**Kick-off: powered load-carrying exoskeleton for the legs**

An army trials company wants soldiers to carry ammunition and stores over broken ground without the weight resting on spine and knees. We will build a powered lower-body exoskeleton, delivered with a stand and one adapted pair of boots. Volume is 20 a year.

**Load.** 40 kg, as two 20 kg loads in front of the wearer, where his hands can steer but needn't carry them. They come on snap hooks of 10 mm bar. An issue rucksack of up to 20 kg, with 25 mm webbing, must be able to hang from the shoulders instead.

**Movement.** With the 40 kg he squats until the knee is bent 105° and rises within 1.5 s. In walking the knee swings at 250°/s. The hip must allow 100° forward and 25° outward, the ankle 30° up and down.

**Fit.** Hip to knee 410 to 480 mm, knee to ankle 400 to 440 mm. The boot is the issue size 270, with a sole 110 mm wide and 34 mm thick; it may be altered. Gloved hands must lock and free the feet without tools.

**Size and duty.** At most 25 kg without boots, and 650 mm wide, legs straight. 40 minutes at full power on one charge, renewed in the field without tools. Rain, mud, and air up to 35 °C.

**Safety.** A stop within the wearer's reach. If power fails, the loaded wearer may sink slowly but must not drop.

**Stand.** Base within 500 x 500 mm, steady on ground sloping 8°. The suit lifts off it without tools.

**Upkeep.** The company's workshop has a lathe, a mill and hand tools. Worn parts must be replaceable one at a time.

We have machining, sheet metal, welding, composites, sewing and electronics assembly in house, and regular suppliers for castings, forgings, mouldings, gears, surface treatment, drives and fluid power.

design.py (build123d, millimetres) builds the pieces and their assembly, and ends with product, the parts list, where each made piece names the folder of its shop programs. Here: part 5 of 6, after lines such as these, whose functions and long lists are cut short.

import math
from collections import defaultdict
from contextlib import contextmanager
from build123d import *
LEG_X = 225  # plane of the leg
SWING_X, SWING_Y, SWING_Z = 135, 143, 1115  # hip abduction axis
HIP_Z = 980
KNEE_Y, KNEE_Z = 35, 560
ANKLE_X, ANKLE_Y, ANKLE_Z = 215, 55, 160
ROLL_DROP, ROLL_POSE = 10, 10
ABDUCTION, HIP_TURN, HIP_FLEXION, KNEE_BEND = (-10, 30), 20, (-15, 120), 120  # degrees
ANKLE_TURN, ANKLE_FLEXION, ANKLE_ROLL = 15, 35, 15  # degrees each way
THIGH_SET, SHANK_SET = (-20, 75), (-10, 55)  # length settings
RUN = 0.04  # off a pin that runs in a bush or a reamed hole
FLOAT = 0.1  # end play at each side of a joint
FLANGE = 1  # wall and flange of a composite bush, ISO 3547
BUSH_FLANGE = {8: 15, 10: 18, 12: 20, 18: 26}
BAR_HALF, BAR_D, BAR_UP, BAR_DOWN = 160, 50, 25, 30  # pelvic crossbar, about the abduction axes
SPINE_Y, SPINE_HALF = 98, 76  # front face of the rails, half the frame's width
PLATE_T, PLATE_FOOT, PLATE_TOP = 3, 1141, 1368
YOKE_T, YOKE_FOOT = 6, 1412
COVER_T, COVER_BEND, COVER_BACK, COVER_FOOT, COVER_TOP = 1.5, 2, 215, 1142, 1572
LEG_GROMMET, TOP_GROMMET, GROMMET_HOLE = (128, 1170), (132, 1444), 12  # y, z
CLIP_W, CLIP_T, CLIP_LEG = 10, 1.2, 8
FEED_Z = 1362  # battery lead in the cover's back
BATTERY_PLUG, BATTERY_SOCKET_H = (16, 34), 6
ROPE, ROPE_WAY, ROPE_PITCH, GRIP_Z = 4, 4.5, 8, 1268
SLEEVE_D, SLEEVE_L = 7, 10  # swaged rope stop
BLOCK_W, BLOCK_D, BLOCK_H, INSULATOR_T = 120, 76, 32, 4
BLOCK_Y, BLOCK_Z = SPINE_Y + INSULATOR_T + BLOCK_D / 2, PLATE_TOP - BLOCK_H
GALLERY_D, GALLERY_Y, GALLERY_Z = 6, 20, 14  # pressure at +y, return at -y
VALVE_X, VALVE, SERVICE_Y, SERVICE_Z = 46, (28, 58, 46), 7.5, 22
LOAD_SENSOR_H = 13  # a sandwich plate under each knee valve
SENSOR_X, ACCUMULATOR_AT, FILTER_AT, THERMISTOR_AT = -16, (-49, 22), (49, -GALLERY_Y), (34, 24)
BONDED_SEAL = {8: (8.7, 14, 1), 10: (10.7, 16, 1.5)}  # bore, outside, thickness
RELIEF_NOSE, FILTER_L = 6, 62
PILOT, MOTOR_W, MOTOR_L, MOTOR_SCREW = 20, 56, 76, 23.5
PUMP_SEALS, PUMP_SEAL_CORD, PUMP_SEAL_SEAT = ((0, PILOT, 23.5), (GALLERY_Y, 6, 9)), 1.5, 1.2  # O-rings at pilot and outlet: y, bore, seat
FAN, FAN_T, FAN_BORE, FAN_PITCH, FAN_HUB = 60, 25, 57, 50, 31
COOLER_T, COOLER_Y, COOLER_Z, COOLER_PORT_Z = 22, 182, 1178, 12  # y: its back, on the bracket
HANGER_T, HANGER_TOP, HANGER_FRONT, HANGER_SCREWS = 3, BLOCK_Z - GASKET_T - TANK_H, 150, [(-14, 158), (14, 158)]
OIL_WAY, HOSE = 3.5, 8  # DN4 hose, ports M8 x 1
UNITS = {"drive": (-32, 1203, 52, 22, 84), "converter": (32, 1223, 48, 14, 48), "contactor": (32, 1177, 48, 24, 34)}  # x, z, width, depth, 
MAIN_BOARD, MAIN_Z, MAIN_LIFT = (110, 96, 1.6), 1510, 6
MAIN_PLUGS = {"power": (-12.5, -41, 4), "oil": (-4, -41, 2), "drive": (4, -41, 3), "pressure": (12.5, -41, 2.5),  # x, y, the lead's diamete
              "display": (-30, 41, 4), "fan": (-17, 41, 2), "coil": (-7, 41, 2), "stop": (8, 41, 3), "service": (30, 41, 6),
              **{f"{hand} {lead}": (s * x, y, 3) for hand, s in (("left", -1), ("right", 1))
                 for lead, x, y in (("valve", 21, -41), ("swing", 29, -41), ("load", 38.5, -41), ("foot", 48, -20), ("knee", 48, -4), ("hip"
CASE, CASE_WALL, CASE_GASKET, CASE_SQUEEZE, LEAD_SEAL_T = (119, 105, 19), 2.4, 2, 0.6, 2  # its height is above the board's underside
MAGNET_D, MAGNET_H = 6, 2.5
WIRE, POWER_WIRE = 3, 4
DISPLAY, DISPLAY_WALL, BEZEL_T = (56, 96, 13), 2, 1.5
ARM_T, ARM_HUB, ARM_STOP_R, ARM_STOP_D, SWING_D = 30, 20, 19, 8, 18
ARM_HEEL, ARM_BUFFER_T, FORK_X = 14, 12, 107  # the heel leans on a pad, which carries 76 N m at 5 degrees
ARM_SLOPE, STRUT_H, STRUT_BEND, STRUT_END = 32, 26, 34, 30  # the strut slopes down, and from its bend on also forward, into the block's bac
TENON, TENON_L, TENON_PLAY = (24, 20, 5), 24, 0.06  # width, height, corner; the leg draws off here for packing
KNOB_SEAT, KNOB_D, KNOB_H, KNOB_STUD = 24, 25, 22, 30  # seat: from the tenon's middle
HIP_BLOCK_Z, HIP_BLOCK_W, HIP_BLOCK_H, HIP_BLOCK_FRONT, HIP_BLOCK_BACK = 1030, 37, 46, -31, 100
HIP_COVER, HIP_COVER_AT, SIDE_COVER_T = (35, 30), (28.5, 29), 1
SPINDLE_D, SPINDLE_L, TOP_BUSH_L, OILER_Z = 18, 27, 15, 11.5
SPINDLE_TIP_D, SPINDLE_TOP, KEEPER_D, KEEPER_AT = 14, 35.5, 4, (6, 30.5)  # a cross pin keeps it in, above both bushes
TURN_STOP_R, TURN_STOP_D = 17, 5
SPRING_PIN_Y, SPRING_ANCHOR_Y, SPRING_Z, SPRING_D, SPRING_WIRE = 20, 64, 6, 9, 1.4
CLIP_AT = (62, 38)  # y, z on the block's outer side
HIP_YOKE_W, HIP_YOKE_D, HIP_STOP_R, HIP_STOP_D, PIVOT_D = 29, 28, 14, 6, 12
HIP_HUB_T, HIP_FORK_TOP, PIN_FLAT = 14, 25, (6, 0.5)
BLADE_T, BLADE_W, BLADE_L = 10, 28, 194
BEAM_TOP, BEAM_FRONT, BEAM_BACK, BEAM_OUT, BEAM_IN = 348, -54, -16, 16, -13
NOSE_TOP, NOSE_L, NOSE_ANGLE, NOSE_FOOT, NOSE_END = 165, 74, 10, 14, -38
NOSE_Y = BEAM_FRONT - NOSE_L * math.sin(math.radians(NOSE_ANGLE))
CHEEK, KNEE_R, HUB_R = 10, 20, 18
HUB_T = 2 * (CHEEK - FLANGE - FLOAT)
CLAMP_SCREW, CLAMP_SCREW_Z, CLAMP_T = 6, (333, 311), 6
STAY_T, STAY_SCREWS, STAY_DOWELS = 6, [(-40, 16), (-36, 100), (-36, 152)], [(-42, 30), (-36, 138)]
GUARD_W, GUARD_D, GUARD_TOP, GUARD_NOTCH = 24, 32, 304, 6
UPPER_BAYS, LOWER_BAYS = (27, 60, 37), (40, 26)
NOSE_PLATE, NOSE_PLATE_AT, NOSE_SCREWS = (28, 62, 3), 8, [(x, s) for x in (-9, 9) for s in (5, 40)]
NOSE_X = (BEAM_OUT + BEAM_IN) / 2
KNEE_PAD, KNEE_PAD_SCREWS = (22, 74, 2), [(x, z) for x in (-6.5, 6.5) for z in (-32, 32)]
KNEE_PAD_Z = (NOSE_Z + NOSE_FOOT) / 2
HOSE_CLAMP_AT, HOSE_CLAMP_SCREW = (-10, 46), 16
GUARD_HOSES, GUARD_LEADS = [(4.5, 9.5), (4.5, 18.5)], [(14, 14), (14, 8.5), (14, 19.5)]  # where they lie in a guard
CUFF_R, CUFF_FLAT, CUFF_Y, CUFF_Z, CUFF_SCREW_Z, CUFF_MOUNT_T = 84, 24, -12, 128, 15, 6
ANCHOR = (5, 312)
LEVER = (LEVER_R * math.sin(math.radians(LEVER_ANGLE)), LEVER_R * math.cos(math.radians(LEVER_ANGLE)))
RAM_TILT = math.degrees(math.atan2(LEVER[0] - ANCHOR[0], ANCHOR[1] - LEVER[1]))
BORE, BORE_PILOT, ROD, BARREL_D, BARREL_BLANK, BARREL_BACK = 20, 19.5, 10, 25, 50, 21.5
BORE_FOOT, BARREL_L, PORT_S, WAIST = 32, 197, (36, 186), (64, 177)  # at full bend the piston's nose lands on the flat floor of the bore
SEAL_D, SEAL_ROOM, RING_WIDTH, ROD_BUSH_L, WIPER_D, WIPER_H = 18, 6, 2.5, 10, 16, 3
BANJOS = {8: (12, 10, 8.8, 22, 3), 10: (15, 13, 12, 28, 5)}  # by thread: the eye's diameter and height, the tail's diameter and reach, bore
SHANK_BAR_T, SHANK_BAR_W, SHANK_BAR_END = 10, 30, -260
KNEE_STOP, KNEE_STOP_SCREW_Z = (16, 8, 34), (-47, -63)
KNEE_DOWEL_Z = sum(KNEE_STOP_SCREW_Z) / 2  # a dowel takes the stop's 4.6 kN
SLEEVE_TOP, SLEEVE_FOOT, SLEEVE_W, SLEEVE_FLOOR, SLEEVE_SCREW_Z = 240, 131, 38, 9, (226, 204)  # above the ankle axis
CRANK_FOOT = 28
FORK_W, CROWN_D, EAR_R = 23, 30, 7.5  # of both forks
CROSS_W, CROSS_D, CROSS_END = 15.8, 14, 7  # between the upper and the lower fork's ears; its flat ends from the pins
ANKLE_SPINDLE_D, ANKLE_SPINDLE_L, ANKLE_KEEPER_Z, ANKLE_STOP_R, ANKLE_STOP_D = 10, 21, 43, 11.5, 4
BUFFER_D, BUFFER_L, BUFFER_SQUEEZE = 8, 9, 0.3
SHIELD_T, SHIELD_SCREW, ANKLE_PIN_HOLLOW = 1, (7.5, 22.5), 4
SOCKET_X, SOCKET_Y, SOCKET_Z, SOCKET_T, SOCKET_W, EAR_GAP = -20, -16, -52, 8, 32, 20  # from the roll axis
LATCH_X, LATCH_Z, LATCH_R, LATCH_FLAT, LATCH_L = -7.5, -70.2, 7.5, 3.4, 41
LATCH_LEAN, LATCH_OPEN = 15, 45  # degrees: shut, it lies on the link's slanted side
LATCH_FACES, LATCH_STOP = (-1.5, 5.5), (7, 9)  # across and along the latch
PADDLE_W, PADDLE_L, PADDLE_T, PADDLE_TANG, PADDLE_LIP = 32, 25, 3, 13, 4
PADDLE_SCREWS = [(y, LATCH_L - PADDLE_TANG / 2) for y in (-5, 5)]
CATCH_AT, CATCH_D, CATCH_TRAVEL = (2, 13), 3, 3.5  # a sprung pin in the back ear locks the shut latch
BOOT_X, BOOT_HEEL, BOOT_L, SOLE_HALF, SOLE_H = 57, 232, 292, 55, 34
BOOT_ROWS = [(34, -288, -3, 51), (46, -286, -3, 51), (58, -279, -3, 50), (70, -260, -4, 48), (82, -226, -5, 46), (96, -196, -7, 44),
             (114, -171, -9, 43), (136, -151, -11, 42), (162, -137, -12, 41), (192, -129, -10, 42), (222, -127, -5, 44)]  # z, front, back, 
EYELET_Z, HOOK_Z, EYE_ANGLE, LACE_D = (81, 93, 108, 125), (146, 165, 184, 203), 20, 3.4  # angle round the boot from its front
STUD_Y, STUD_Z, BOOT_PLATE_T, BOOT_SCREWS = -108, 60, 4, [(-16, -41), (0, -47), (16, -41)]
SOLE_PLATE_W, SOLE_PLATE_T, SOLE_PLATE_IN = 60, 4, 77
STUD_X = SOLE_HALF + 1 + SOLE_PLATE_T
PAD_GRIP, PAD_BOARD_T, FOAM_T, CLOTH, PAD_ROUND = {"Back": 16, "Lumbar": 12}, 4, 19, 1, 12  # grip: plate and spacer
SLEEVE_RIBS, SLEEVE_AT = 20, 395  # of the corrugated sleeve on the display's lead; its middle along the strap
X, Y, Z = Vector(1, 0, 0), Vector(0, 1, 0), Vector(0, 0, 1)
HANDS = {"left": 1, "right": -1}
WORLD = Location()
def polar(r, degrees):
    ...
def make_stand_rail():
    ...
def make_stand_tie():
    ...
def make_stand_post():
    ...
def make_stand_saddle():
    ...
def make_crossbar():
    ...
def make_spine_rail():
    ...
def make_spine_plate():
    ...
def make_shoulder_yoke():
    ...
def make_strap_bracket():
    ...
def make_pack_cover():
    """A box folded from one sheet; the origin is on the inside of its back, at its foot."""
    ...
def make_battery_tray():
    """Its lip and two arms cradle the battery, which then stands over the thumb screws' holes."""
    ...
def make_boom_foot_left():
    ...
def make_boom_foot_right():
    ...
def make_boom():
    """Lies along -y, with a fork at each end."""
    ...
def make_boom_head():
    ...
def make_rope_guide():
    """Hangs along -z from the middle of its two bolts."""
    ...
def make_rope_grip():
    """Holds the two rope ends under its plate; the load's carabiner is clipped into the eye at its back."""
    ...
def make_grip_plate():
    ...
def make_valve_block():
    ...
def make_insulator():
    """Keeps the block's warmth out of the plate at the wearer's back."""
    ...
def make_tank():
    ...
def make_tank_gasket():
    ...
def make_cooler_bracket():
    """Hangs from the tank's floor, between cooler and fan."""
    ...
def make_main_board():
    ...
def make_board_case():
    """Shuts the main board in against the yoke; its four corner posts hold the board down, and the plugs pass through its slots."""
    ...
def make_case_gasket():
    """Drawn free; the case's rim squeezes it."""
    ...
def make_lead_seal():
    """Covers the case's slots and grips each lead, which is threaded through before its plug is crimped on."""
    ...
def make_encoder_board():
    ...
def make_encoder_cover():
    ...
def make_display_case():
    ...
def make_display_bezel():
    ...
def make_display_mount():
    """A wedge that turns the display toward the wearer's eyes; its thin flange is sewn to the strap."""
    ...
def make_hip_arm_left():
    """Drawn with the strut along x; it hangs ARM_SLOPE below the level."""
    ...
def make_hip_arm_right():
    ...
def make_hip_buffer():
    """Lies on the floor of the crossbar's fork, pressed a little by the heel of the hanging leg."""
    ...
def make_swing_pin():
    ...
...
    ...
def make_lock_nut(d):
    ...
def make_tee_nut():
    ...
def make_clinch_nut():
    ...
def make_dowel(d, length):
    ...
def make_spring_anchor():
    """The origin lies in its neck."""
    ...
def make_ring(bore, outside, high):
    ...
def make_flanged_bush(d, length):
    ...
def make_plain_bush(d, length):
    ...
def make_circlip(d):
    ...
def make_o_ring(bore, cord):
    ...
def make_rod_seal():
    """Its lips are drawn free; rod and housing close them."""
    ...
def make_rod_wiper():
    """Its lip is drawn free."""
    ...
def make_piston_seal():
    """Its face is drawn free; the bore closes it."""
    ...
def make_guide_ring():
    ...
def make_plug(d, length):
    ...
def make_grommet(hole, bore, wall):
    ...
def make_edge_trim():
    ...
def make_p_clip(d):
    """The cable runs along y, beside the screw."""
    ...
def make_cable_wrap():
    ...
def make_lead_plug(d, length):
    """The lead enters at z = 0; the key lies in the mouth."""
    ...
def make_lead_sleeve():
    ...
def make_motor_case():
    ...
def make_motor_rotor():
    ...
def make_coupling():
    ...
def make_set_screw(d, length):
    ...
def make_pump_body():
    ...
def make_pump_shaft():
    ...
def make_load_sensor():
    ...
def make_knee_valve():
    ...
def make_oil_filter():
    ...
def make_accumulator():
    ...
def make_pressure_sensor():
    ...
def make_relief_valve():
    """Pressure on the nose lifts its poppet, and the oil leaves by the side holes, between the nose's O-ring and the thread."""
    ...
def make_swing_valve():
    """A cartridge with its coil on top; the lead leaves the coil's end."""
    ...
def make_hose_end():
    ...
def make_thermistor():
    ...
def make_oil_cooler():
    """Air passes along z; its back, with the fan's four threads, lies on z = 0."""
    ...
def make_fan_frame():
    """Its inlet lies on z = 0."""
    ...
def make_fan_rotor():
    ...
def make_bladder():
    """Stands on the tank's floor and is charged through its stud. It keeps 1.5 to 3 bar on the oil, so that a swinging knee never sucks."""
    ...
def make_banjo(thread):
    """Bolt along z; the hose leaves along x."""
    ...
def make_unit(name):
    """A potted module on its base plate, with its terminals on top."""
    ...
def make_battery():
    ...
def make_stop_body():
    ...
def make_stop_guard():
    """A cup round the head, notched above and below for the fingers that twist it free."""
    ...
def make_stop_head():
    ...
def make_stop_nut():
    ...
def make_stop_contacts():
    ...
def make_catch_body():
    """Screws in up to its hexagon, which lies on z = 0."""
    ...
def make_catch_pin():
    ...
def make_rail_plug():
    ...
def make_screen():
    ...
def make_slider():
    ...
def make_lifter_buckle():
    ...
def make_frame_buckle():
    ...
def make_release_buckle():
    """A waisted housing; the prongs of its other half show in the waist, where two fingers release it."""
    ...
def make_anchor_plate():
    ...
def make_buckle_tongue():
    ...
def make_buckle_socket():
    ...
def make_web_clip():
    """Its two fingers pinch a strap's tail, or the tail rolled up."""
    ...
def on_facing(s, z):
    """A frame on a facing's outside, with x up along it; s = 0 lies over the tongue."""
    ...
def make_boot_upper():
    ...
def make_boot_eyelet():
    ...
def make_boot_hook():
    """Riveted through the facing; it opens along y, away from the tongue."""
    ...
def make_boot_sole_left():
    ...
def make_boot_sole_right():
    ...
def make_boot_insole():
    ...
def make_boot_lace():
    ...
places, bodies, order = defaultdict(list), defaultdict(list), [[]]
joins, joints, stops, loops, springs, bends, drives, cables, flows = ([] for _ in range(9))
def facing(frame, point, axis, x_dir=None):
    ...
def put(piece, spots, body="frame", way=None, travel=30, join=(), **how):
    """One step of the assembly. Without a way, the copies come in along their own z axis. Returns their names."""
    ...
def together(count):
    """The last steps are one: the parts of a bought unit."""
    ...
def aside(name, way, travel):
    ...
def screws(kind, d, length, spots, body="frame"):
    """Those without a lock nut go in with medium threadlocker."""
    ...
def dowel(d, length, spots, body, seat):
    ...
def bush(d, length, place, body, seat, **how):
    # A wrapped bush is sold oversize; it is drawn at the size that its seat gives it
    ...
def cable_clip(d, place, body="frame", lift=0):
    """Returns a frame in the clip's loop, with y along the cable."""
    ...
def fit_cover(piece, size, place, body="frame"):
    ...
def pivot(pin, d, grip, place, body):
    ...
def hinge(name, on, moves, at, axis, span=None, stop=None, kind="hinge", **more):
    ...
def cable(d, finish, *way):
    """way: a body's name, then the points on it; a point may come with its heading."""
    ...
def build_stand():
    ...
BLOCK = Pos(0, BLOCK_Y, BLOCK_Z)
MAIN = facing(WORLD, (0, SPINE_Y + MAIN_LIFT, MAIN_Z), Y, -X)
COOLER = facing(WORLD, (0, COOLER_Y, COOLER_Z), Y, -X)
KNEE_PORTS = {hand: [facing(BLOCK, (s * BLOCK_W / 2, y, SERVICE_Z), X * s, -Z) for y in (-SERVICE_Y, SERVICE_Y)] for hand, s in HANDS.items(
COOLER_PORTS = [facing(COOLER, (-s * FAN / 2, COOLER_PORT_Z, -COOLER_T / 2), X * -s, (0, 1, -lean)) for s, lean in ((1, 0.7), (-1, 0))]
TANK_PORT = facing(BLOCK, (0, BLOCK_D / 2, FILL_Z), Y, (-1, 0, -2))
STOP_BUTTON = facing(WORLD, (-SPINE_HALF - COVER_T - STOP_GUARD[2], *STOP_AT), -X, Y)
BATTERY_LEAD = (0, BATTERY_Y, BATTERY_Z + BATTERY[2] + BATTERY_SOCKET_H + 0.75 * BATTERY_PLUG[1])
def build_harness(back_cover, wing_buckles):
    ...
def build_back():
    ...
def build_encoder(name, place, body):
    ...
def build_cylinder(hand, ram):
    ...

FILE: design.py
def build_leg(hand, crossbar):
    s, other = HANDS[hand], "right" if hand == "left" else "left"
    out, turned = X * s, Rot(0, 0, 90 - 90 * s)
    arm, yoke, blade, thigh, shin, spindle, cross, foot, lever = (f"{hand} {n}" for n in ("hip arm", "hip yoke", "blade", "thigh", "shank", "ankle spindle", "ankle cross", "foot", "foot lever"))
    bar = f"{hand} shank bar"
    on = lambda frame, x, y, z, axis, x_dir=None: facing(frame, (s * x, y, z), axis, x_dir)
    swing, block, hip = Pos(s * SWING_X, SWING_Y, SWING_Z), Pos(s * LEG_X, 0, HIP_BLOCK_Z), Pos(s * LEG_X, 0, HIP_Z)
    knee, ankle = Pos(s * LEG_X, KNEE_Y, KNEE_Z), Pos(s * ANKLE_X, ANKLE_Y, ANKLE_Z)
    roll, ram = ankle * Pos(0, 0, -ROLL_DROP) * Rot(0, ROLL_POSE, 0), knee * Pos(0, *ANCHOR) * Rot(RAM_TILT, 0, 0) * Rot(0, 180, 0)

    # Hip and ankle are passive: where "hand" holds a joint, it is the wearer's leg that moves it

    # Hip
    buffer = put("Hip buffer", Pos(s * FORK_X, SWING_Y, SWING_Z + 1 - BAR_DOWN) * turned, way=out, travel=70, join=(crossbar, "glue"))
    with aside(arm, out, 60):
        link = put(f"Hip arm {hand}", swing * Rot(0, s * ARM_SLOPE, 0), arm)
        for way in (-1, 1):
            bush(SWING_D, 12, on(swing, 0, way * ARM_T / 2, 0, Y * way), arm, link)
    pivot("Swing pin", SWING_D, BAR_D, on(swing, 0, -BAR_D / 2, 0, -Y), "frame")
    pin = dowel(ARM_STOP_D, BAR_D, on(swing, -ARM_STOP_R, -BAR_D / 2, 0, Y), "frame", crossbar)
    hinge(f"{hand} hip abduction", "frame", arm, swing.position, Y * -s, ABDUCTION, (link, pin), holds_by="hand", after={f"{hand} hip flexion": 40, f"{other} hip flexion": -15})
    bends.append([buffer, link])
    with aside(f"{hand} hip block", -Y, 30):
        housing = put(f"Hip block {hand}", block, arm)
        put("Plain bush", on(block, 0, 0, SPINDLE_L, -Z), arm, travel=SPINDLE_L + 3, join=(housing, "press"))
        bush(SPINDLE_D, 12, on(block, 0, 0, 0, -Z), arm, housing)
        put("Spring anchor", on(block, 0, SPRING_ANCHOR_Y, SPRING_Z, -Z), arm, travel=25, join=(housing, "press"))
        clip = cable_clip(WIRE, on(block, HIP_BLOCK_W / 2, *CLIP_AT, out, -Z), arm)
        for way in (-1, 1):
            fit_cover("Hip cover", HIP_COVER, facing(block, (way * HIP_BLOCK_W / 2, *HIP_COVER_AT), X * way, Y), arm)
    put("Star knob", facing(block * TENON_PLACE * Rot(0, s * ARM_SLOPE, 0), (0, -TENON_L / 2, -KNOB_SEAT), -Z), arm, travel=KNOB_STUD + 3)
    spring = put("Hip spring", on(block, 0, SPRING_PIN_Y + 2, SPRING_Z, Y), arm, -Z, 15)
    springs.append({"copy": spring, "from": [yoke, spot(block, 0, SPRING_PIN_Y + 2, SPRING_Z)], "to": [arm, spot(block, 0, SPRING_ANCHOR_Y - 2, SPRING_Z)]})
    with aside(yoke, -Z, 45):
        fork = put("Hip yoke", hip, yoke)
        for way in (-1, 1):
            bush(PIVOT_D, 7, facing(hip, (way * (HIP_HUB_T / 2 + FLANGE + FLOAT), 0, 0), X * -way), yoke, fork, path=[X * (-way * 7), -Z * 30])
        put("Spring anchor", on(block, 0, SPRING_PIN_Y, SPRING_Z, Z), yoke, travel=25, join=(fork, "press"))
        pin = dowel(TURN_STOP_D, 10, on(block, 0, -TURN_STOP_R, -7, Z), yoke, fork)
    dowel(KEEPER_D, 32, on(block, -16, *KEEPER_AT, out), arm, housing)
    screws("Button", 3, 6, on(block, 0, HIP_BLOCK_FRONT, OILER_Z, -Y), arm)
    hinge(f"{hand} hip rotation", arm, yoke, block.position, Z * s, (-HIP_TURN, HIP_TURN), (pin, housing), after={f"{hand} hip abduction": 10})
    plate = put("Thigh blade", hip, blade, -Z, 40)
    axle = put("Hip pin", on(hip, 0, 0, 0, out, Y), blade, join=(plate, "press"))
    put("Set screw M4x8", on(hip, 0, (PIVOT_D - RUN) / 2 - PIN_FLAT[1] + 8, 0, Y), blade, travel=12)
    put("Magnet", on(hip, HIP_YOKE_W / 2 - MAGNET_H, 0, 0, out), blade, travel=6, join=(axle, "glue"))
    pin = dowel(HIP_STOP_D, 28, on(hip, -14, 0, HIP_STOP_R, out), yoke, fork)
    hip_encoder = on(hip, HIP_YOKE_W / 2, 0, 0, out, Y * s)
    build_encoder(f"{hand} hip encoder", hip_encoder, yoke)
    hinge(f"{hand} hip flexion", yoke, blade, hip.position, -X, HIP_FLEXION, (plate, pin), holds_by="hand")

    # Thigh and knee
    nose = knee * NOSE
    with aside(thigh, out, 40):
        beam = put(f"Thigh beam {hand}", knee, thigh)
        bush(PIVOT_D, 7, on(knee, CHEEK, 0, 0, -out), thigh, beam)
        dowel(4, 12, [on(knee, BEAM_IN + 6.4, y, z, -out) for y, z in STAY_DOWELS], thigh, beam)
        with aside(f"{hand} knee", -out, 40):
            shank_bar = put("Shank bar", knee, bar)
            axle = put("Knee pin", on(knee, 0, 0, 0, out), bar, join=(shank_bar, "press"))
            put("Magnet", on(knee, BEAM_OUT - MAGNET_H, 0, 0, out), bar, travel=6, join=(axle, "glue"))
            dowel(5, 16, on(knee, 0, 8.5 - SHANK_BAR_W / 2, KNEE_DOWEL_Z, -Y), bar, shank_bar)
            stop = put("Knee stop", knee * Pos(0, -SHANK_BAR_W / 2, NOSE_END), bar, -Y)
            screws("Button", 6, 20, [on(knee, 0, -SHANK_BAR_W / 2 - KNEE_STOP[1], z, -Y) for z in KNEE_STOP_SCREW_Z], bar)
            with aside(f"{hand} cylinder", Y, 40):
                tube, piston, banjos, coil = build_cylinder(hand, ram)
            pivot("Lever pin", 8, HUB_T, on(knee, HUB_T / 2, *LEVER, out), bar)
        with aside(f"{hand} stay", -out, 20):
            stay = put(f"Thigh stay {hand}", knee, thigh)
            bush(PIVOT_D, 7, on(knee, -CHEEK, 0, 0, out), thigh, stay)
        screws("Button", 5, 16, [on(knee, BEAM_IN - STAY_T, y, z, -out) for y, z in STAY_SCREWS], thigh)
        pivot("Anchor pin", 8, BEAM_OUT - BEAM_IN + STAY_T, on(knee, BEAM_OUT, *ANCHOR, out), thigh)
        knee_encoder = on(knee, BEAM_OUT, 0, 0, out, Y * s)
        build_encoder(f"{hand} knee encoder", knee_encoder, thigh)
        put("Nose plate", nose * Pos(s * NOSE_X, 0, -NOSE_PLATE_AT), thigh, -Y)
        screws("Button", 3, 8, [on(nose, NOSE_X + x, -NOSE_PLATE[2], -NOSE_PLATE_AT - z, -Y) for x, z in NOSE_SCREWS], thigh)
        put("Knee pad", knee * Pos(s * NOSE_X, NOSE_Y, KNEE_PAD_Z), thigh, -Y)
        screws("Button", 3, 8, [on(knee, NOSE_X + x, NOSE_Y - KNEE_PAD[2], KNEE_PAD_Z + z, -Y) for x, z in KNEE_PAD_SCREWS], thigh)
    clamp = put("Blade clamp", knee * Pos(-s * (BLADE_T + CLAMP_T) / 2, -KNEE_Y, sum(CLAMP_SCREW_Z) / 2), thigh, -out)
    upper, lower = screws("Button", CLAMP_SCREW, 25, [on(knee, -BLADE_T / 2 - CLAMP_T, -KNEE_Y, z, -out) for z in CLAMP_SCREW_Z], thigh)
    hinge(f"{hand} thigh length", blade, thigh, spot(knee, 0, -KNEE_Y, CLAMP_SCREW_Z[0]), -Z, THIGH_SET, ((upper, plate), (lower, plate)), "slide", holds_by=[clamp, plate], after={f"{hand} hip flexion": 30})
    hinge(f"{hand} knee", thigh, bar, knee.position, X, (0, KNEE_BEND), ((stop, beam), (piston, tube)))
    hinge(f"{hand} anchor", thigh, f"{hand} barrel", ram.position, X)
    hinge(f"{hand} knee cylinder", f"{hand} barrel", f"{hand} rod", spot(ram, 0, 0, BARREL_L), -Plane(ram).z_dir, (0, stroke(KNEE_BEND)), kind="slide")
    loops.append({"between": [f"{hand} rod", bar], "at": spot(knee, 0, *LEVER), "axis": X})
    # Rated: 4.8 MPa, from the motor's rated torque. Peak: 9 MPa at the relief valve, 92 N m on a straight knee, 196 at 70 degrees and 107 at 120.
    # Speed: the pump's whole 5 l/min. A swinging leg doesn't wait for the pump: its swing valve joins both ends of the barrel through 0.1 m of DN6.
    # At 300 degrees a second 4.9 l/min go that way at 0.8 bar, and only the rod's 1.6 l/min go to or come from the charged tank: about 2.5 N m of drag.
    drives.append({"joint": f"{hand} knee cylinder", "by": [tube, piston], "rated": 1500, "peak": 2800, "speed": 265})
    guards = knee * Pos(s * BEAM_OUT, BEAM_FRONT, GUARD_TOP), nose * Pos(s * BEAM_OUT, 0, -3)
    for name, guard, bays in zip(("Upper", "Lower"), guards, (UPPER_BAYS, LOWER_BAYS)):
        with aside(f"{hand} {name.lower()} guard", out, 30):
            channel = put(f"{name} guard {hand}", guard, thigh, out)
            if bays is UPPER_BAYS:
                put("Guard grommet", guard * Pos(0, 0, -5) * Rot(0, 90 - 90 * s, 0), thigh, Z, 12, join=(channel, "glue"))
        screws("Button", 3, 30, [on(guard, GUARD_W, y, z, out) for y, z in guard_screws(bays)], thigh)
    hose_clamp = on(knee, BEAM_OUT, *HOSE_CLAMP_AT, out, Y * s)
    put("Hose clamp", hose_clamp, thigh)
    screws("Button", 3, 16, [hose_clamp * Pos(0, way * HOSE_CLAMP_SCREW, 11) for way in (-1, 1)], thigh)
    cuff = knee * Pos(s * (BEAM_IN - STAY_T - CUFF_MOUNT_T - CUFF_SHELL_T), CUFF_Y, CUFF_Z) * turned
    put("Cuff mount", cuff * Pos(CUFF_SHELL_T, 0, 0), thigh, -out, 10)
    with aside(f"{hand} cuff", -Y, 220):
        shell = put("Cuff shell", cuff, thigh)
        put("Cuff pad", cuff, thigh, Z, 80, join=(shell, "sew"))
        put("Hook tape", cuff, thigh, Z, 80, join=(shell, "sew"))
        strap = put("Cuff strap", cuff, thigh, Z, 80, join=(shell, "sew"))  # sewn at one end; the other closes on the hook tape
        for flip, way in ((WORLD, 1), (Rot(180, 0, 0), -1)):
            put("Cuff keeper", cuff * flip, thigh, Z, 80, join=(strap, "sew"))
            put("Cuff sleeve", cuff * flip, thigh, Z, 80, join=(shell, "sew"))
    screws("Button", 5, 14, [facing(cuff, (0, 0, way * CUFF_SCREW_Z), -X) for way in (-1, 1)], thigh)

    # Shank, ankle and foot
    put("Cable wrap", knee * Pos(0, 0, -112) * turned, bar, join=(shank_bar, "glue"), in_place="wound")
    with aside(shin, -out, 30):
        sleeve = put(f"Shank {hand}", ankle, shin)
        bush(ANKLE_SPINDLE_D, 12, on(ankle, 0, 0, CRANK_FOOT, -Z), shin, sleeve)
        with aside(spindle, -Z, 30):
            lug = put("Ankle spindle", ankle, spindle)
            upper_buffer = put("Ankle buffer", ankle * Pos(0, 0, CROSS_END - BUFFER_SQUEEZE), spindle, -Z, 30)  # the cross glides on a PTFE film on each buffer, too thin to draw
            put("Ankle shield", ankle * Pos(0, -CROWN_D / 2), spindle, -Y)
            screws("Button", 2.5, 5, [facing(ankle, (way * SHIELD_SCREW[0], -CROWN_D / 2 - SHIELD_T, SHIELD_SCREW[1]), -Y) for way in (-1, 1)], spindle)
            pin, _ = dowel(ANKLE_STOP_D, 8, [on(ankle, 0, way * ANKLE_STOP_R, CRANK_FOOT - FLANGE - 4, Z) for way in (-1, 1)], spindle, lug)
        dowel(3, 16, on(ankle, -8.5, ANKLE_SPINDLE_D / 2 + 0.2, ANKLE_KEEPER_Z, out), shin, sleeve)
    hinge(f"{hand} ankle rotation", shin, spindle, ankle.position, Z * s, (-ANKLE_TURN, ANKLE_TURN), (pin, sleeve), holds_by="hand")
    clamp = put("Shank clamp", Pos(s * (LEG_X + (SHANK_BAR_T + CLAMP_T) / 2), KNEE_Y, ANKLE_Z + SLEEVE_TOP), shin, out)
    upper, lower = screws("Button", CLAMP_SCREW, 25, [on(WORLD, LEG_X + SHANK_BAR_T / 2 + CLAMP_T, KNEE_Y, ANKLE_Z + z, out) for z in SLEEVE_SCREW_Z], shin)
    hinge(f"{hand} shank length", bar, shin, (s * LEG_X, KNEE_Y, ANKLE_Z + SLEEVE_TOP), -Z, SHANK_SET, ((upper, shank_bar), (lower, shank_bar)), "slide", holds_by=[clamp, shank_bar], after={f"{hand} hip flexion": 30})
    spider = put("Ankle cross", ankle, cross, -Z, 25)
    pivot("Ankle pin", 8, FORK_W, on(ankle, FORK_W / 2, 0, 0, out), spindle)
    hinge(f"{hand} ankle flexion", spindle, cross, ankle.position, -X, (-ANKLE_FLEXION, ANKLE_FLEXION), (lug, spider), holds_by="hand", after={f"{hand} hip flexion": 30})
    with aside(foot, -Z, 18):
        link = put(f"Foot link {hand}", roll, foot)
        lower_buffer = put("Ankle buffer", on(roll, 0, 0, BUFFER_SQUEEZE - CROSS_END, -Z), foot, Plane(roll).z_dir)
        latch = roll * Pos(s * LATCH_X, SOCKET_Y + (EAR_GAP - LATCH_W) / 2, LATCH_Z) * turned * Rot(0, LATCH_LEAN + LATCH_OPEN, 0)
        with aside(lever, Plane(latch).z_dir + Z * 0.3, 40):
            handle = put("Latch link", latch, lever)
            put("Latch paddle", latch, lever, Plane(latch).x_dir)
            screws("Button", 3, 8, [facing(latch, (LATCH_FACES[1] + PADDLE_T, y, z), X) for y, z in PADDLE_SCREWS], lever)
        washer = put("Wave washer", on(roll, LATCH_X, SOCKET_Y - EAR_GAP / 2 + FLOAT, LATCH_Z, Y), foot, out)
        dowel(4, 32, on(roll, LATCH_X, SOCKET_Y + SOCKET_W / 2, LATCH_Z, -Y), foot, link)
        (catch_x, catch_z), (stop_x, stop_z) = on_latch(*CATCH_AT), on_latch(*LATCH_STOP, LATCH_OPEN)
        pin = dowel(3, 30, on(roll, stop_x, SOCKET_Y + 15, stop_z, -Y), foot, link)
        plunger = on(roll, catch_x, SOCKET_Y + SOCKET_W / 2, catch_z, Y)
        catch = put("Lever catch", plunger, foot), put("Lever catch pin", plunger, f"{hand} catch", travel=12)
        together(2)
    pivot("Ankle pin", 8, FORK_W, on(roll, 0, -FORK_W / 2, 0, -Y), foot)
    bends.extend([[upper_buffer, spider], [lower_buffer, spider]])
    hinge(f"{hand} ankle roll", cross, foot, roll.position, Y * -s, (s * ROLL_POSE - ANKLE_ROLL, s * ROLL_POSE + ANKLE_ROLL), (link, spider), holds_by="hand", after={f"{hand} hip flexion": 30})
    hinge(f"{hand} catch", foot, f"{hand} catch", plunger.position, Y, (0, CATCH_TRAVEL), kind="slide", holds_by=list(catch))
    hinge(f"{hand} foot lever", foot, lever, latch.position, Y * -s, (0, LATCH_OPEN), ((handle, pin), (handle, link)), holds_by=[washer, handle], after={f"{hand} catch": CATCH_TRAVEL})
    return dict(knee=knee, guards=guards, banjos=banjos, coil=coil, hip_encoder=hip_encoder, knee_encoder=knee_encoder, clip=clip)


def build_boot(hand):
    s = HANDS[hand]
    boot = Pos(s * BOOT_X, BOOT_HEEL, 0)
    with aside(f"{hand} boot", Z, 30):
        names = [put(piece, boot) for piece in (f"Boot sole {hand}", "Boot upper", "Boot insole", "Boot lace")]
        put("Boot eyelet", [boot * on_facing(way, z) for way in (-1, 1) for z in EYELET_Z])
        put("Boot hook", [boot * on_facing(way, z) * Rot(0, 0, 90 + 90 * way) for way in (-1, 1) for z in HOOK_Z], way=Z)
        together(6)
        plate = boot * Pos(0, STUD_Y) * Rot(0, 0, 90 - 90 * s)
        put("Sole plate", plate, way=X * s, travel=SOLE_PLATE_IN + 10, join=(names[0], "glue"))
        stud = plate * Pos(STUD_X, 0, STUD_Z)
        put("Boot stud", stud, way=X * s)
        screws("Button", 5, 8, [facing(stud, (BOOT_PLATE_T, y, z), X) for y, z in BOOT_SCREWS])
    return names


# ---------------------------------------------------------------- hoses and leads

BLACK = "black rubber"


def socket(name):
    """A lead's way through the seal of the case to its plug on the main board."""
    return [(spot(MAIN, *MAIN_PLUGS[name][:2], z), -Y) for z in (CASE[2] + LEAD_SEAL_T + 1, MAIN_BOARD[2] + 0.5)]


def from_socket(name):
    return [(at, Y) for at, _ in reversed(socket(name))]


def board_lead(name, *way):
    cable(MAIN_PLUGS[name][2], BLACK, "frame", *way, *socket(name))


def from_banjo(banjo, thread=8):
    _, high, _, reach, _ = BANJOS[thread]
    return spot(banjo, reach, 0, high / 2), Plane(banjo).x_dir


def to_banjo(banjo, thread=8):
    at, way = from_banjo(banjo, thread)
    return at, -way


def terminal(name, x=0, dz=0):
    centre, z, _, deep, _ = UNITS[name]
    return Vector(centre + x, SPINE_Y + deep, z + dz)


def wire_pack():
    window = lambda x, z: [((x, y, z), Y) for y in (COOLER_Y - 18, COOLER_Y + HANGER_T)]  # in the cooler's bracket
    rising = lambda x, y, *heights: [((x, y, z), Z) for z in heights]
    motor = lambda x, dz: ((x, BLOCK_Y + MOTOR_W / 2 + 5, PLATE_TOP + MOTOR_L - 16 + dz), -Y)
    for finish, s in (("red rubber", 1), (BLACK, -1)):  # all that the battery's fuse protects is 4 mm2
        x, dz = s * POWER_WIRE / 2, s * 2.4
        cable(POWER_WIRE, finish, "frame", (terminal("contactor", -2, dz), Y), ((20 + x, 143 - x / 2, 1203), (-0.6, 0.1, 1)), *window(x, 1226), *rising(x, 199, 1240, FEED_Z - 13),
              ((x, COVER_BACK - 3, FEED_Z), Y), ((x, COVER_BACK + 12, FEED_Z), Y), (Vector(BATTERY_LEAD) + X * x, -Z))
        cable(POWER_WIRE, finish, "frame", (terminal("contactor", -10, dz), Y), ((1, 144, 1190 + dz), (-1, 0, 0.6)), (terminal("drive", 12, dz), -Y))
        cable(POWER_WIRE, finish, "frame", (terminal("contactor", 6 + dz), Y), ((38 + dz, 140, 1200), Z), (terminal("converter", 6 + dz), -Y))
    for k in range(3):  # motor phases
        x = 4.5 * k
        cable(POWER_WIRE, BLACK, "frame", (terminal("drive", x - 4), Y), *window(x - 17, 1217), *rising(x - 17, 199, 1231), *rising(x - 35, 197, 1320, 1385), motor(x - 4.5, -3))
    cable(WIRE, BLACK, "frame", (terminal("drive", -9), Y), *window(-17, 1224), *rising(-17, 195, 1238), *rising(-30, 202, 1320, 1392), motor(0, 3))  # Hall sensors
    board_lead("drive", (terminal("drive", -13), Y), *window(-11, 1230), *rising(-11, 206, 1252), *rising(-8, 208, 1320), *rising(-11, 208, 1435))
    board_lead("power", (terminal("converter", -8), Y), *window(11, 1230), *rising(14, 204, 1252), *rising(28, 206, 1320, 1425))
    board_lead("coil", (terminal("contactor", 12), Y), ((44, 142, 1196), (-0.3, 0.2, 1)), ((24, 150, 1213), (-0.7, 1, 0.3)), window(17, 1218)[1], *rising(24, 204, 1240), *rising(33, 208, 1320, 1500))
    board_lead("fan", (spot(COOLER, -FAN / 3, FAN / 2, HANGER_T + FAN_T - 2), Z), *rising(37, 208, 1300, 1500))
    board_lead("pressure", ((SENSOR_X, BLOCK_Y + BLOCK_D / 2 + 25.5, BLOCK_Z + GALLERY_Z), Y), *rising(SENSOR_X - 2, 211.5, 1359, 1435))
    board_lead("oil", ((THERMISTOR_AT[0], BLOCK_Y + BLOCK_D / 2 + 10, BLOCK_Z + THERMISTOR_AT[1]), Y), *rising(30, 199, 1373, 1435))
    board_lead("stop", (spot(STOP_BUTTON, -4.4, -6.5, -34), X), *rising(-30, 191, 1238), *rising(-40, 208, 1320, 1530), ((-34, 186, 1556), -Y), ((-28, 164, 1530), -Z),
               ((-22, 180, 1510), Y), ((-16, 197, 1529), Z), ((-10, 168, 1551), -Y))  # slack, for taking the cover off
    for hand, s in HANDS.items():
        x, back, top = s * VALVE_X, BLOCK_Y + VALVE[1] / 2, PLATE_TOP + LOAD_SENSOR_H
        board_lead(f"{hand} load", ((x, back + 8, PLATE_TOP + LOAD_SENSOR_H / 2), Y), ((x, 192, PLATE_TOP + LOAD_SENSOR_H / 2), Y), *rising(x, 204, 1387, 1435))
        board_lead(f"{hand} valve", ((x, BLOCK_Y + VALVE[0] / 2 + 5, top + VALVE[2] - 9), Y), ((s * 36, 175, 1452), (-s * 0.6, 0, 1)))
    cable(HOSE, BLACK, "frame", (spot(BLOCK, *FILTER_AT, -BONDED_SEAL[8][2] - FILTER_L), -Z), to_banjo(COOLER_PORTS[0]))
    cable(HOSE, BLACK, "frame", from_banjo(COOLER_PORTS[1]), ((-36.5, 174, 1262), Z), to_banjo(TANK_PORT))


def through_wall(s, at, dy=0, dz=0):
    """Both sides of a grommet, from inside."""
    return [((s * x, at[0] + dy, at[1] + dz), X * s) for x in (SPINE_HALF - 3, SPINE_HALF + 5)]


def through_clip(clip, way, dx=0, dz=0):
    """Both sides of a P-clip."""
    return [(spot(clip, dx, 0, dz) + way * run, way) for run in (-8, 8)]


def loose_plug(piece, at, way, body="frame"):
    put(piece, facing(WORLD, at, way), body, travel=10)
    return at, way


def wire_leg(hand, rail_clip, knee, guards, banjos, coil, hip_encoder, knee_encoder, clip):
    s = HANDS[hand]
    arm, yoke, thigh, bar, shin = (f"{hand} {n}" for n in ("hip arm", "hip yoke", "thigh", "shank bar", "shank"))
    at = lambda x, y, z: Vector(s * x, y, z)
    near = lambda x, y, z: spot(knee, s * x, y, z)
    guarded = lambda x, y: [(spot(guard, s * x, y, z), -Plane(guard).z_dir) for guard, bays in zip(guards, (UPPER_BAYS, LOWER_BAYS)) for z in (0, 6 - guard_length(bays))]
    # Hoses and leads run to the thigh as one loose bundle, long enough for its longest setting over the hip's whole range
    for k, (port, banjo) in enumerate(zip(KNEE_PORTS[hand], banjos)):
        z = HOSE_CLAMP_AT[1] + (k - 0.5) * (HOSE + 0.2)
        rise = [(near(21, 40 - 8.4 * k, 84), (0, 0.05, 1)), (near(23 - 5 * k, 48 - 4 * k, 190), (0, 0.15, 1))]  # they bow a little as the barrel rocks by 7 degrees
        cable(HOSE, BLACK, "frame", from_banjo(port), (at(65.5, from_banjo(port)[0].Y, 1235), -Z), (at(VALVE_X, 176 + 10 * k, COVER_FOOT), (0, 0.3, -1)), (at(92, 226 + 10 * k, 1094), (s, 0.6, 0)),
              arm, (at(195, 236 + 10 * k, 1094), (s, -0.5, 0)), at(248 + 6 * k, 140, 1086), at(268 + 6 * k, 62, 1050),
              thigh, at(264 + 6 * k, 12 + 8 * k, 960), *guarded(*GUARD_HOSES[k]), *[(near(BEAM_OUT + HOSE / 2, HOSE_CLAMP_AT[0] + y, z), Y) for y in (-1.8, 6)], rise[0],
              f"{hand} barrel", rise[1], to_banjo(banjo))
    for k, lead in enumerate(("hip", "knee", "foot", "swing")):
        a, b = polar(2.2, 90 * k)
        way = ["frame", *from_socket(f"{hand} {lead}"), (at(56 - a, 147 + b, 1502 - 15 * k), (s * 0.3, 0.1, -1)), (at(68 - a, 144 + b, 1430), -Z), *[(at(68 - a, 122 + b, z), -Z) for z in (1380, 1275)],
               *through_clip(rail_clip, -Z, a, b), *through_wall(s, LEG_GROMMET, b, -a)]
        if lead == "hip":
            way += [at(140, 134, 1162), arm, at(205, 126, 1103), at(246, 98, 1076), *through_clip(clip, -Y), at(254, 22, 1034), yoke, (spot(hip_encoder, 0, 19, 2.1), -Z)]
        else:
            way += [at(118, 165 + 4 * k, 1162), at(150, 238 + 4 * k, 1122), arm, (at(205, 228 + 4 * k, 1101), (s, -0.8, 0)), at(249 + 3 * k, 140, 1093), at(272 + 3 * k, 60, 1056),
                    thigh, at(271 + 2 * k, 14 + 3 * k, 955), *guarded(*GUARD_LEADS[k - 1])]
        if lead == "swing":
            way += [near(31, -36, 74), (near(27, -6, 66), Y), (near(22, 25, 100), Z), f"{hand} barrel", (near(17, 36, 230), Z), (near(16, 32, 325), Z), (coil.position, -Plane(coil).z_dir)]
        if lead == "knee":
            way += [near(33, -42, 74), near(32, -16, 58), (near(25, -1, 36), (-s * 0.6, 0.2, -1)), (spot(knee_encoder, 0, 19, 2.1), -Z)]
        if lead == "foot":
            end = loose_plug("Foot plug", at(184, 66, 225), (-s * 0.35, 0, 1), shin)
            way += [near(33, -34, 40), near(32, -14, -12), bar, near(34, 8, -50), near(16, 30, -78), (near(-2, 22, -87), (-s, -0.8, -0.3)), (near(-7, 8, -98), (0, -0.3, -1)), (near(-7, 7, -114), -Z),
                    shin, (at(208, KNEE_Y + 9, 405), -Z), at(208, 54, 330), at(209, 72, 285), (at(210, 80, 245), -Z), at(200, 78, 208), end]
        cable(WIRE, BLACK, *way)


def wire_harness(display, sleeve, clips):
    start, way = sleeve.position, Plane(sleeve).z_dir
    cable(MAIN_PLUGS["display"][2], "grey rubber", "frame", *from_socket("display"), ((40, 143, 1534), (0.4, 0, -1)), *through_clip(clips["display"], -Z), ((SPINE_HALF, *TOP_GROMMET), (1, 0, -0.3)),
          *[(start + way * SLEEVE_RIBS * k, way) for k in (0, 4)], (start + way * (4 * SLEEVE_RIBS + 22) + Vector(-2, -24, 0), (-0.4, -1, 0)), (spot(display, 0, -DISPLAY[1] / 2 - 12, DISPLAY[2] / 2 + 1), Plane(display).y_dir),
          (spot(display, 0, 14 - DISPLAY[1] / 2, DISPLAY[2] / 2 + 1), Plane(display).y_dir))
    end = loose_plug("Service plug", Vector(-120, 0, 923), (0.6, 0, -0.8))
    cable(MAIN_PLUGS["service"][2], BLACK, "frame", *from_socket("service"), ((-38, 151, 1526), (-0.4, 0, -1)), *through_clip(clips["service"], -Z), ((-SPINE_HALF, *TOP_GROMMET), (-1, 0, -0.3)),
          ((-104, 134, 1414), -Z), ((-100, 140, 1240), -Z), ((-98, 106, 1120), -Z), (-126, 103, 1070), (-164, 72, 1066), ((-202, 24, 1104), -Y), (-168, -10, 1040), (-139, -5, 985), end)


def wire_boot(hand):
    """The lead of the three force sensors in the insole."""
    s, top = HANDS[hand], BOOT_ROWS[-1][0]
    at = lambda x, z: Vector(s * (BOOT_X + x), BOOT_HEEL - 66, z)
    end = loose_plug("Boot plug", at(82, 135), (-s * 0.1, 0, -1))
    cable(WIRE, "light grey rubber", "frame", (at(30, SOLE_H + 4), Z), (at(33, top - 30), Z), (at(58, top + 22), X * s), (at(86, top - 40), -Z), end)


# ---------------------------------------------------------------- the product

def copies(name, piece):
    return [place * piece for place in places[name]]


def plain(value):
    if isinstance(value, dict):
        return {key: plain(item) for key, item in value.items()}
    if isinstance(value, (list, tuple, Vector)):
        return [plain(item) for item in value]
    return round(value, 4) + 0 if isinstance(value, float) else value


def made(material, finish, *names, **more):
    return {name: {"folder": name.lower().replace(" ", "_"), "material": material, "finish": finish, **more} for name in names}


def handed(*names):
    return [f"{name} {hand}" for name in names for hand in HANDS]


def bought(sold_as, material, finish, grams, *threads, **more):
    return {"bought": sold_as, "material": material, "finish": finish, "grams": grams, **({"threads": threads} if threads else {}), **more}


def thread(male, d, pitch, start, end):
    return {"male": male, "d": d, "pitch": pitch, "from": start, "to": end}


def port(d, reach):
    return thread(True, d, 1, (0, 0, 0), (0, 0, -reach))


def standard_parts():
    """Screws, nuts, dowels, clips and bushes, by their names."""
    norms, parts = {"Cap screw": "ISO4762", "Button screw": "ISO7380", "Lock nut": "ISO10511"}, {}
    for name in places:
        kind, _, size = name.rpartition(" ")
        if kind in norms:
            parts[name] = {"bought": f"{norms[kind]} {size}", "finish": "stainless steel" if kind == "Button screw" else "blackened steel"}
        if kind == "Dowel":
            d, length = map(int, size.split("x"))
            parts[name] = bought(f"hardened dowel pin {d} m6 x {length}, steel, ISO 8734", "hardened steel, 60 HRC", "ground steel", round(0.0061 * d * d * length, 1))
        if kind == "P-clip":
            parts[name] = bought(f"nylon P-clip {size} mm, {CLIP_W} wide, M4, black", "PA6", "black plastic", 0.7, flexible=True)
        if kind == "Bush":
            d, length = int(size.split("x")[0]), size.split("x")[1]
            parts[name] = bought(f"flanged composite bush {d} x {d + 2 * FLANGE} x {length}, flange {BUSH_FLANGE[d]}", BUSH_STRIP, "grey steel", round(0.04 * d * float(length)))
    return parts


ALLOY, SHEET, BUSH_STRIP = "aluminium 7075-T6", "aluminium 5052-H32", "mild steel strip with sintered bronze and PTFE lining"
ANODISED, RED = "#141416 anodised aluminium", "#c4161c anodised aluminium"
MOTOR, PUMP = "brushless DC motor 48 V 440 W 4350 rpm with Hall sensors", "hydraulic gear pump 1.15 cm3, 100 bar, with shaft seal and check valve"
STOP, BOOT = "emergency stop button 16 mm, 30 mm head, twist release, 2 NC", "combat boot 270 with force-sensing insole, its midsole slotted by a shoemaker"
CATCH, AXIAL_FAN = "mini index plunger M6, pin 3, sprung", "axial fan 60 x 60 x 25 with brushless motor, 24 V 2 W, 38 m3/h"

if __name__ == "__main__":
    crossbar = build_stand()
    back_cover, wing_buckles, booms, clips = build_back()
    legs = {hand: build_leg(hand, crossbar) for hand in HANDS}
    display, sleeve = build_harness(back_cover, wing_buckles)
    boots = [name for hand in HANDS for name in build_boot(hand)]
    wire_pack()
    wire_harness(display, sleeve, clips)
    for hand, leg in legs.items():
        wire_leg(hand, clips[hand], **leg)
        wire_boot(hand)

    assembly = Compound(children=[
        *copies("Stand tie", make_stand_tie()),  # Stand tie
        *copies("Stand rail", make_stand_rail()),  # Stand rail
        *copies("Rail plug", make_rail_plug()),  # Rail plug
        *copies("Stand post", make_stand_post()),  # Stand post
        *copies("Stand saddle", make_stand_saddle()),  # Stand saddle
        *copies("Dowel 12x60", make_dowel(12, 60)),  # Dowel 12x60
        *copies("Crossbar", make_crossbar()),  # Crossbar
        *copies("Spine rail", make_spine_rail()),  # Spine rail

        *copies("Cap screw M6x30", make_cap_screw(6, 30)),  # Cap screw M6x30
        *copies("Spine plate", make_spine_plate()),  # Spine plate
        *copies("Button screw M4x10", make_button_screw(4, 10)),  # Button screw M4x10
        *copies("Shoulder yoke", make_shoulder_yoke()),  # Shoulder yoke
        *copies("Button screw M5x16", make_button_screw(5, 16)),  # Button screw M5x16
        *copies("Boom foot left", make_boom_foot_left()),  # Boom foot left
        *copies("Strap bracket", make_strap_bracket()),  # Strap bracket
        *copies("Button screw M6x20", make_button_screw(6, 20)),  # Button screw M6x20
        *copies("Button screw M6x16", make_button_screw(6, 16)),  # Button screw M6x16
        *copies("Button screw M6x10", make_button_screw(6, 10)),  # Button screw M6x10
        *copies("Boom", make_boom()),  # Boom
        *copies("Boom cover", make_boom_cover()),  # Boom cover
        *copies("Button screw M2.5x5", make_button_screw(2.5, 5)),  # Button screw M2.5x5
        *copies("Button screw M6x35", make_button_screw(6, 35)),  # Button screw M6x35
        *copies("Lock nut M6", make_lock_nut(6)),  # Lock nut M6
        *copies("Boom head", make_boom_head()),  # Boom head
        *copies("Button screw M5x35", make_button_screw(5, 35)),  # Button screw M5x35
        *copies("Lock nut M5", make_lock_nut(5)),  # Lock nut M5
        *copies("Rope guide", make_rope_guide()),  # Rope guide
        *copies("Button screw M4x35", make_button_screw(4, 35)),  # Button screw M4x35
        *copies("Lock nut M4", make_lock_nut(4)),  # Lock nut M4
        *copies("Rope stop", make_ring(ROPE, SLEEVE_D, SLEEVE_L)),  # Rope stop
        *copies("Rope grip", make_rope_grip()),  # Rope grip
        *copies("Grip plate", make_grip_plate()),  # Grip plate
        *copies("Button screw M3x8", make_button_screw(3, 8)),  # Button screw M3x8
        *copies("Boom foot right", make_boom_foot_right()),  # Boom foot right
        *copies("Spacer M4x10", make_ring(4.3, 8, PAD_GRIP["Back"] - YOKE_T)),  # Spacer M4x10
        *copies("Back board", make_back_board()),  # Back board
        *copies("Back foam", make_back_foam()),  # Back foam
        *copies("Back cover", make_back_cover()),  # Back cover
        *copies("Back piping", make_back_piping()),  # Back piping
        *copies("Cap screw M4x20", make_cap_screw(4, 20)),  # Cap screw M4x20
        *copies("Spacer M4x9", make_ring(4.3, 8, PAD_GRIP["Lumbar"] - PLATE_T)),  # Spacer M4x9
        *copies("Lumbar board", make_lumbar_board()),  # Lumbar board
        *copies("Tee nut", make_tee_nut()),  # Tee nut
        *copies("Belt pad", make_belt_pad()),  # Belt pad
        *copies("Belt lining", make_belt_lining()),  # Belt lining
        *copies("Belt binding", make_belt_binding()),  # Belt binding
        *copies("Belt web", make_belt_web()),  # Belt web
        *copies("Button screw M4x8", make_button_screw(4, 8)),  # Button screw M4x8
        *copies("Cap screw M4x16", make_cap_screw(4, 16)),  # Cap screw M4x16
        *copies("Motor drive", make_unit("drive")),  # Motor drive
        *copies("Cap screw M3x6", make_cap_screw(3, 6)),  # Cap screw M3x6
        *copies("Converter", make_unit("converter")),  # Converter
        *copies("Contactor", make_unit("contactor")),  # Contactor
        *copies("Valve block", make_valve_block()),  # Valve block
        *copies("Gallery plug", make_set_screw(8, 6)),  # Gallery plug
        *copies("Bonded seal M8", make_ring(*BONDED_SEAL[8])),  # Bonded seal M8
        *copies("Oil filter", make_oil_filter()),  # Oil filter
        *copies("Accumulator", make_accumulator()),  # Accumulator
        *copies("Bonded seal M10", make_ring(*BONDED_SEAL[10])),  # Bonded seal M10
        *copies("Relief valve", make_relief_valve()),  # Relief valve
        *copies("Pressure sensor", make_pressure_sensor()),  # Pressure sensor
        *copies("Oil thermistor", make_thermistor()),  # Oil thermistor
        *copies("Pilot seal", make_o_ring(PUMP_SEALS[0][1], PUMP_SEAL_CORD)),  # Pilot seal
        *copies("Outlet seal", make_o_ring(PUMP_SEALS[1][1], PUMP_SEAL_CORD)),  # Outlet seal
        *copies("Pump body", make_pump_body()),  # Pump body
        *copies("Pump shaft", make_pump_shaft()),  # Pump shaft
        *copies("Coupling", make_coupling()),  # Coupling
        *copies("Set screw", make_set_screw(3, 4)),  # Set screw
        *copies("Cap screw M4x14", make_cap_screw(4, 14)),  # Cap screw M4x14
        *copies("Motor case", make_motor_case()),  # Motor case
        *copies("Motor rotor", make_motor_rotor()),  # Motor rotor
        *copies("Cap screw M4x12", make_cap_screw(4, 12)),  # Cap screw M4x12
        *copies("Tank gasket", make_tank_gasket()),  # Tank gasket
        *copies("Tank", make_tank()),  # Tank
        *copies("Bladder", make_bladder()),  # Bladder
        *copies("Load sensor", make_load_sensor()),  # Load sensor
        *copies("Knee valve", make_knee_valve()),  # Knee valve
        *copies("Cooler bracket", make_cooler_bracket()),  # Cooler bracket
        *copies("Cap screw M4x8", make_cap_screw(4, 8)),  # Cap screw M4x8
        *copies("Oil cooler", make_oil_cooler()),  # Oil cooler
        *copies("Fan frame", make_fan_frame()),  # Fan frame
        *copies("Fan rotor", make_fan_rotor()),  # Fan rotor
        *copies("Banjo", make_banjo(8)),  # Banjo
        *copies("Insulator", make_insulator()),  # Insulator
        *copies("Button screw M4x14", make_button_screw(4, 14)),  # Button screw M4x14
        *copies("Spacer M3x6", make_ring(3.2, 6, MAIN_LIFT)),  # Spacer M3x6
        *copies("Main board", make_main_board()),  # Main board
        *copies("Case gasket", make_case_gasket()),  # Case gasket
        *copies("Board case", make_board_case()),  # Board case
        *copies("Lead seal", make_lead_seal()),  # Lead seal
        *copies("Cap screw M3x30", make_cap_screw(3, 30)),  # Cap screw M3x30
        *copies("P-clip 8", make_p_clip(8)),  # P-clip 8
        *copies("P-clip 4", make_p_clip(4)),  # P-clip 4
        *copies("P-clip 6", make_p_clip(6)),  # P-clip 6
        *copies("Pack cover", make_pack_cover()),  # Pack cover
        *copies("Clinch nut", make_clinch_nut()),  # Clinch nut
        *copies("Grommet", make_grommet(GROMMET_HOLE, 8, COVER_T)),  # Grommet
        *copies("Edge trim", make_edge_trim()),  # Edge trim
        *copies("Stop button guard", make_stop_guard()),  # Stop button guard
        *copies("Stop button", make_stop_body()),  # Stop button
        *copies("Stop button head", make_stop_head()),  # Stop button head
        *copies("Stop button nut", make_stop_nut()),  # Stop button nut
        *copies("Stop button contacts", make_stop_contacts()),  # Stop button contacts
        *copies("Battery tray", make_battery_tray()),  # Battery tray
        *copies("Battery", make_battery()),  # Battery
        *copies("Thumb screw", make_thumb_screw()),  # Thumb screw
        *copies("Battery plug", make_lead_plug(*BATTERY_PLUG)),  # Battery plug
        *copies("Hip buffer", make_hip_buffer()),  # Hip buffer
        *copies("Hip arm left", make_hip_arm_left()),  # Hip arm left
        *copies("Hip arm right", make_hip_arm_right()),  # Hip arm right
        *copies("Bush 18x12", make_flanged_bush(18, 12)),  # Bush 18x12
        *copies("Swing pin", make_swing_pin()),  # Swing pin
        *copies("Circlip 18", make_circlip(18)),  # Circlip 18
        *copies("Dowel 8x50", make_dowel(8, 50)),  # Dowel 8x50
        *copies("Hip block left", make_hip_block_left()),  # Hip block left
        *copies("Plain bush", make_plain_bush(SPINDLE_D, TOP_BUSH_L)),  # Plain bush
        *copies("Spring anchor", make_spring_anchor()),  # Spring anchor
        *copies("Dowel 5x16", make_dowel(5, 16)),  # Dowel 5x16
        *copies("P-clip 3", make_p_clip(WIRE)),  # P-clip 3
        *copies("Hip cover", make_hip_cover()),  # Hip cover
        *copies("Star knob", make_star_knob()),  # Star knob
        *copies("Hip spring", make_hip_spring()),  # Hip spring
        *copies("Hip yoke", make_hip_yoke()),  # Hip yoke
        *copies("Bush 12x7", make_flanged_bush(12, 7)),  # Bush 12x7
        *copies("Dowel 5x10", make_dowel(5, 10)),  # Dowel 5x10
        *copies("Dowel 4x32", make_dowel(4, 32)),  # Dowel 4x32
        *copies("Button screw M3x6", make_button_screw(3, 6)),  # Button screw M3x6
        *copies("Thigh blade", make_thigh_blade()),  # Thigh blade
        *copies("Hip pin", make_hip_pin()),  # Hip pin
        *copies("Set screw M4x8", make_set_screw(4, 8)),  # Set screw M4x8
        *copies("Magnet", make_plug(MAGNET_D, MAGNET_H)),  # Magnet
        *copies("Dowel 6x28", make_dowel(6, 28)),  # Dowel 6x28
        *copies("Encoder cover", make_encoder_cover()),  # Encoder cover
        *copies("Encoder board", make_encoder_board()),  # Encoder board
        *copies("Button screw M2.5x10", make_button_screw(2.5, 10)),  # Button screw M2.5x10
        *copies("Thigh beam left", make_thigh_beam_left()),  # Thigh beam left
        *copies("Dowel 4x12", make_dowel(4, 12)),  # Dowel 4x12
        *copies("Shank bar", make_shank_bar()),  # Shank bar
        *copies("Knee pin", make_knee_pin()),  # Knee pin
        *copies("Knee stop", make_knee_stop()),  # Knee stop
        *copies("Barrel", make_barrel()),  # Barrel
        *copies("Bush 8x5.5", make_flanged_bush(8, 5.5)),  # Bush 8x5.5
        *copies("Piston rod", make_piston_rod()),  # Piston rod
        *copies("Piston", make_piston()),  # Piston
        *copies("Piston seal", make_piston_seal()),  # Piston seal
        *copies("Guide ring", make_guide_ring()),  # Guide ring
        *copies("Gland", make_gland()),  # Gland
        *copies("Rod bush", make_plain_bush(ROD, ROD_BUSH_L)),  # Rod bush
        *copies("Gland seal", make_o_ring(17, 2)),  # Gland seal
        *copies("Rod seal", make_rod_seal()),  # Rod seal
        *copies("Gland cap", make_gland_cap()),  # Gland cap
        *copies("Rod wiper", make_rod_wiper()),  # Rod wiper
        *copies("Cap screw M3x25", make_cap_screw(3, 25)),  # Cap screw M3x25
        *copies("Rod eye", make_rod_eye()),  # Rod eye
        *copies("Bush 8x7.5", make_flanged_bush(8, 7.5)),  # Bush 8x7.5
        *copies("Transfer banjo", make_banjo(10)),  # Transfer banjo
        *copies("Swing block", make_swing_block()),  # Swing block
        *copies("Swing valve", make_swing_valve()),  # Swing valve
        *copies("Hose end", make_hose_end()),  # Hose end
        *copies("Lever pin", make_lever_pin()),  # Lever pin
        *copies("Circlip 8", make_circlip(8)),  # Circlip 8
        *copies("Thigh stay left", make_thigh_stay_left()),  # Thigh stay left
        *copies("Anchor pin", make_anchor_pin()),  # Anchor pin
        *copies("Nose plate", make_nose_plate()),  # Nose plate
        *copies("Knee pad", make_knee_pad()),  # Knee pad
        *copies("Blade clamp", make_blade_clamp()),  # Blade clamp
        *copies("Button screw M6x25", make_button_screw(6, 25)),  # Button screw M6x25
        *copies("Upper guard left", make_upper_guard_left()),  # Upper guard left
        *copies("Guard grommet", make_guard_grommet()),  # Guard grommet
        *copies("Button screw M3x30", make_button_screw(3, 30)),  # Button screw M3x30
        *copies("Lower guard left", make_lower_guard_left()),  # Lower guard left
        *copies("Hose clamp", make_hose_clamp()),  # Hose clamp
        *copies("Button screw M3x16", make_button_screw(3, 16)),  # Button screw M3x16
        *copies("Cuff mount", make_cuff_mount()),  # Cuff mount
        *copies("Cuff shell", make_cuff_shell()),  # Cuff shell
        *copies("Cuff pad", make_cuff_pad()),  # Cuff pad
        *copies("Hook tape", make_hook_tape()),  # Hook tape
        *copies("Cuff strap", make_cuff_strap()),  # Cuff strap
        *copies("Cuff keeper", make_cuff_keeper()),  # Cuff keeper
        *copies("Cuff sleeve", make_cuff_sleeve()),  # Cuff sleeve
        *copies("Button screw M5x14", make_button_screw(5, 14)),  # Button screw M5x14
        *copies("Cable wrap", make_cable_wrap()),  # Cable wrap
        *copies("Shank left", make_shank_left()),  # Shank left
        *copies("Bush 10x12", make_flanged_bush(10, 12)),  # Bush 10x12
        *copies("Ankle spindle", make_ankle_spindle()),  # Ankle spindle
        *copies("Dowel 4x8", make_dowel(4, 8)),  # Dowel 4x8
        *copies("Dowel 3x16", make_dowel(3, 16)),  # Dowel 3x16
        *copies("Shank clamp", make_shank_clamp()),  # Shank clamp
        *copies("Ankle cross", make_ankle_cross()),  # Ankle cross
        *copies("Ankle pin", make_ankle_pin()),  # Ankle pin
        *copies("Ankle shield", make_ankle_shield()),  # Ankle shield
        *copies("Ankle buffer", make_plug(BUFFER_D, BUFFER_L)),  # Ankle buffer
        *copies("Foot link left", make_foot_link_left()),  # Foot link left
        *copies("Latch link", make_latch_link()),  # Latch link
        *copies("Latch paddle", make_latch_paddle()),  # Latch paddle
        *copies("Wave washer", make_ring(4.3, 9, 0.5)),  # Wave washer
        *copies("Dowel 3x30", make_dowel(3, 30)),  # Dowel 3x30
        *copies("Lever catch", make_catch_body()),  # Lever catch
        *copies("Lever catch pin", make_catch_pin()),  # Lever catch pin
        *copies("Hip block right", make_hip_block_right()),  # Hip block right
        *copies("Thigh beam right", make_thigh_beam_right()),  # Thigh beam right
        *copies("Thigh stay right", make_thigh_stay_right()),  # Thigh stay right
        *copies("Upper guard right", make_upper_guard_right()),  # Upper guard right
        *copies("Lower guard right", make_lower_guard_right()),  # Lower guard right
        *copies("Shank right", make_shank_right()),  # Shank right
        *copies("Foot link right", make_foot_link_right()),  # Foot link right
        *copies("Strap keeper", make_strap_keeper()),  # Strap keeper
        *copies("Shoulder pad left", make_shoulder_pad("left")),  # Shoulder pad left
        *copies("Shoulder pad right", make_shoulder_pad("right")),  # Shoulder pad right
        *copies("Pad lining left", make_pad_lining("left")),  # Pad lining left
        *copies("Pad lining right", make_pad_lining("right")),  # Pad lining right
        *copies("Pad binding left", make_pad_binding("left")),  # Pad binding left
        *copies("Pad binding right", make_pad_binding("right")),  # Pad binding right
        *copies("Shoulder strap left", make_shoulder_strap("left")),  # Shoulder strap left
        *copies("Shoulder strap right", make_shoulder_strap("right")),  # Shoulder strap right
        *copies("Lifter strap left", make_lifter_strap("left")),  # Lifter strap left
        *copies("Lifter strap right", make_lifter_strap("right")),  # Lifter strap right
        *copies("Side strap left", make_side_strap("left")),  # Side strap left
        *copies("Side strap right", make_side_strap("right")),  # Side strap right
        *copies("Belt end left", make_belt_end("left")),  # Belt end left
        *copies("Belt end right", make_belt_end("right")),  # Belt end right
        *copies("Lifter buckle", make_lifter_buckle()),  # Lifter buckle
        *copies("Anchor plate", make_anchor_plate()),  # Anchor plate
        *copies("Web clip", make_web_clip()),  # Web clip
        *copies("Slider", make_slider()),  # Slider
        *copies("Lifter loop", make_lifter_loop()),  # Lifter loop
        *copies("Frame buckle", make_frame_buckle()),  # Frame buckle
        *copies("Buckle socket", make_buckle_socket()),  # Buckle socket
        *copies("Buckle tongue", make_buckle_tongue()),  # Buckle tongue
        *copies("Release buckle", make_release_buckle()),  # Release buckle
        *copies("Display mount", make_display_mount()),  # Display mount
        *copies("Display case", make_display_case()),  # Display case
        *copies("Display grommet", make_grommet(6.5, 4, DISPLAY_WALL + 1)),  # Display grommet
        *copies("Tapping screw", make_tapping_screw()),  # Tapping screw
        *copies("Display bezel", make_display_bezel()),  # Display bezel
        *copies("Screen", make_screen()),  # Screen
        *copies("Button screw M2.5x6", make_button_screw(2.5, 6)),  # Button screw M2.5x6
        *copies("Boot sole left", make_boot_sole_left()),  # Boot sole left
        *copies("Boot upper", make_boot_upper()),  # Boot upper
        *copies("Boot insole", make_boot_insole()),  # Boot insole
        *copies("Boot lace", make_boot_lace()),  # Boot lace
        *copies("Boot eyelet", make_boot_eyelet()),  # Boot eyelet
        *copies("Boot hook", make_boot_hook()),  # Boot hook
        *copies("Sole plate", make_sole_plate()),  # Sole plate
        *copies("Boot stud", make_boot_stud()),  # Boot stud
        *copies("Button screw M5x8", make_button_screw(5, 8)),  # Button screw M5x8
        *copies("Boot sole right", make_boot_sole_right()),  # Boot sole right
        *copies("Lead sleeve", make_lead_sleeve()),  # Lead sleeve
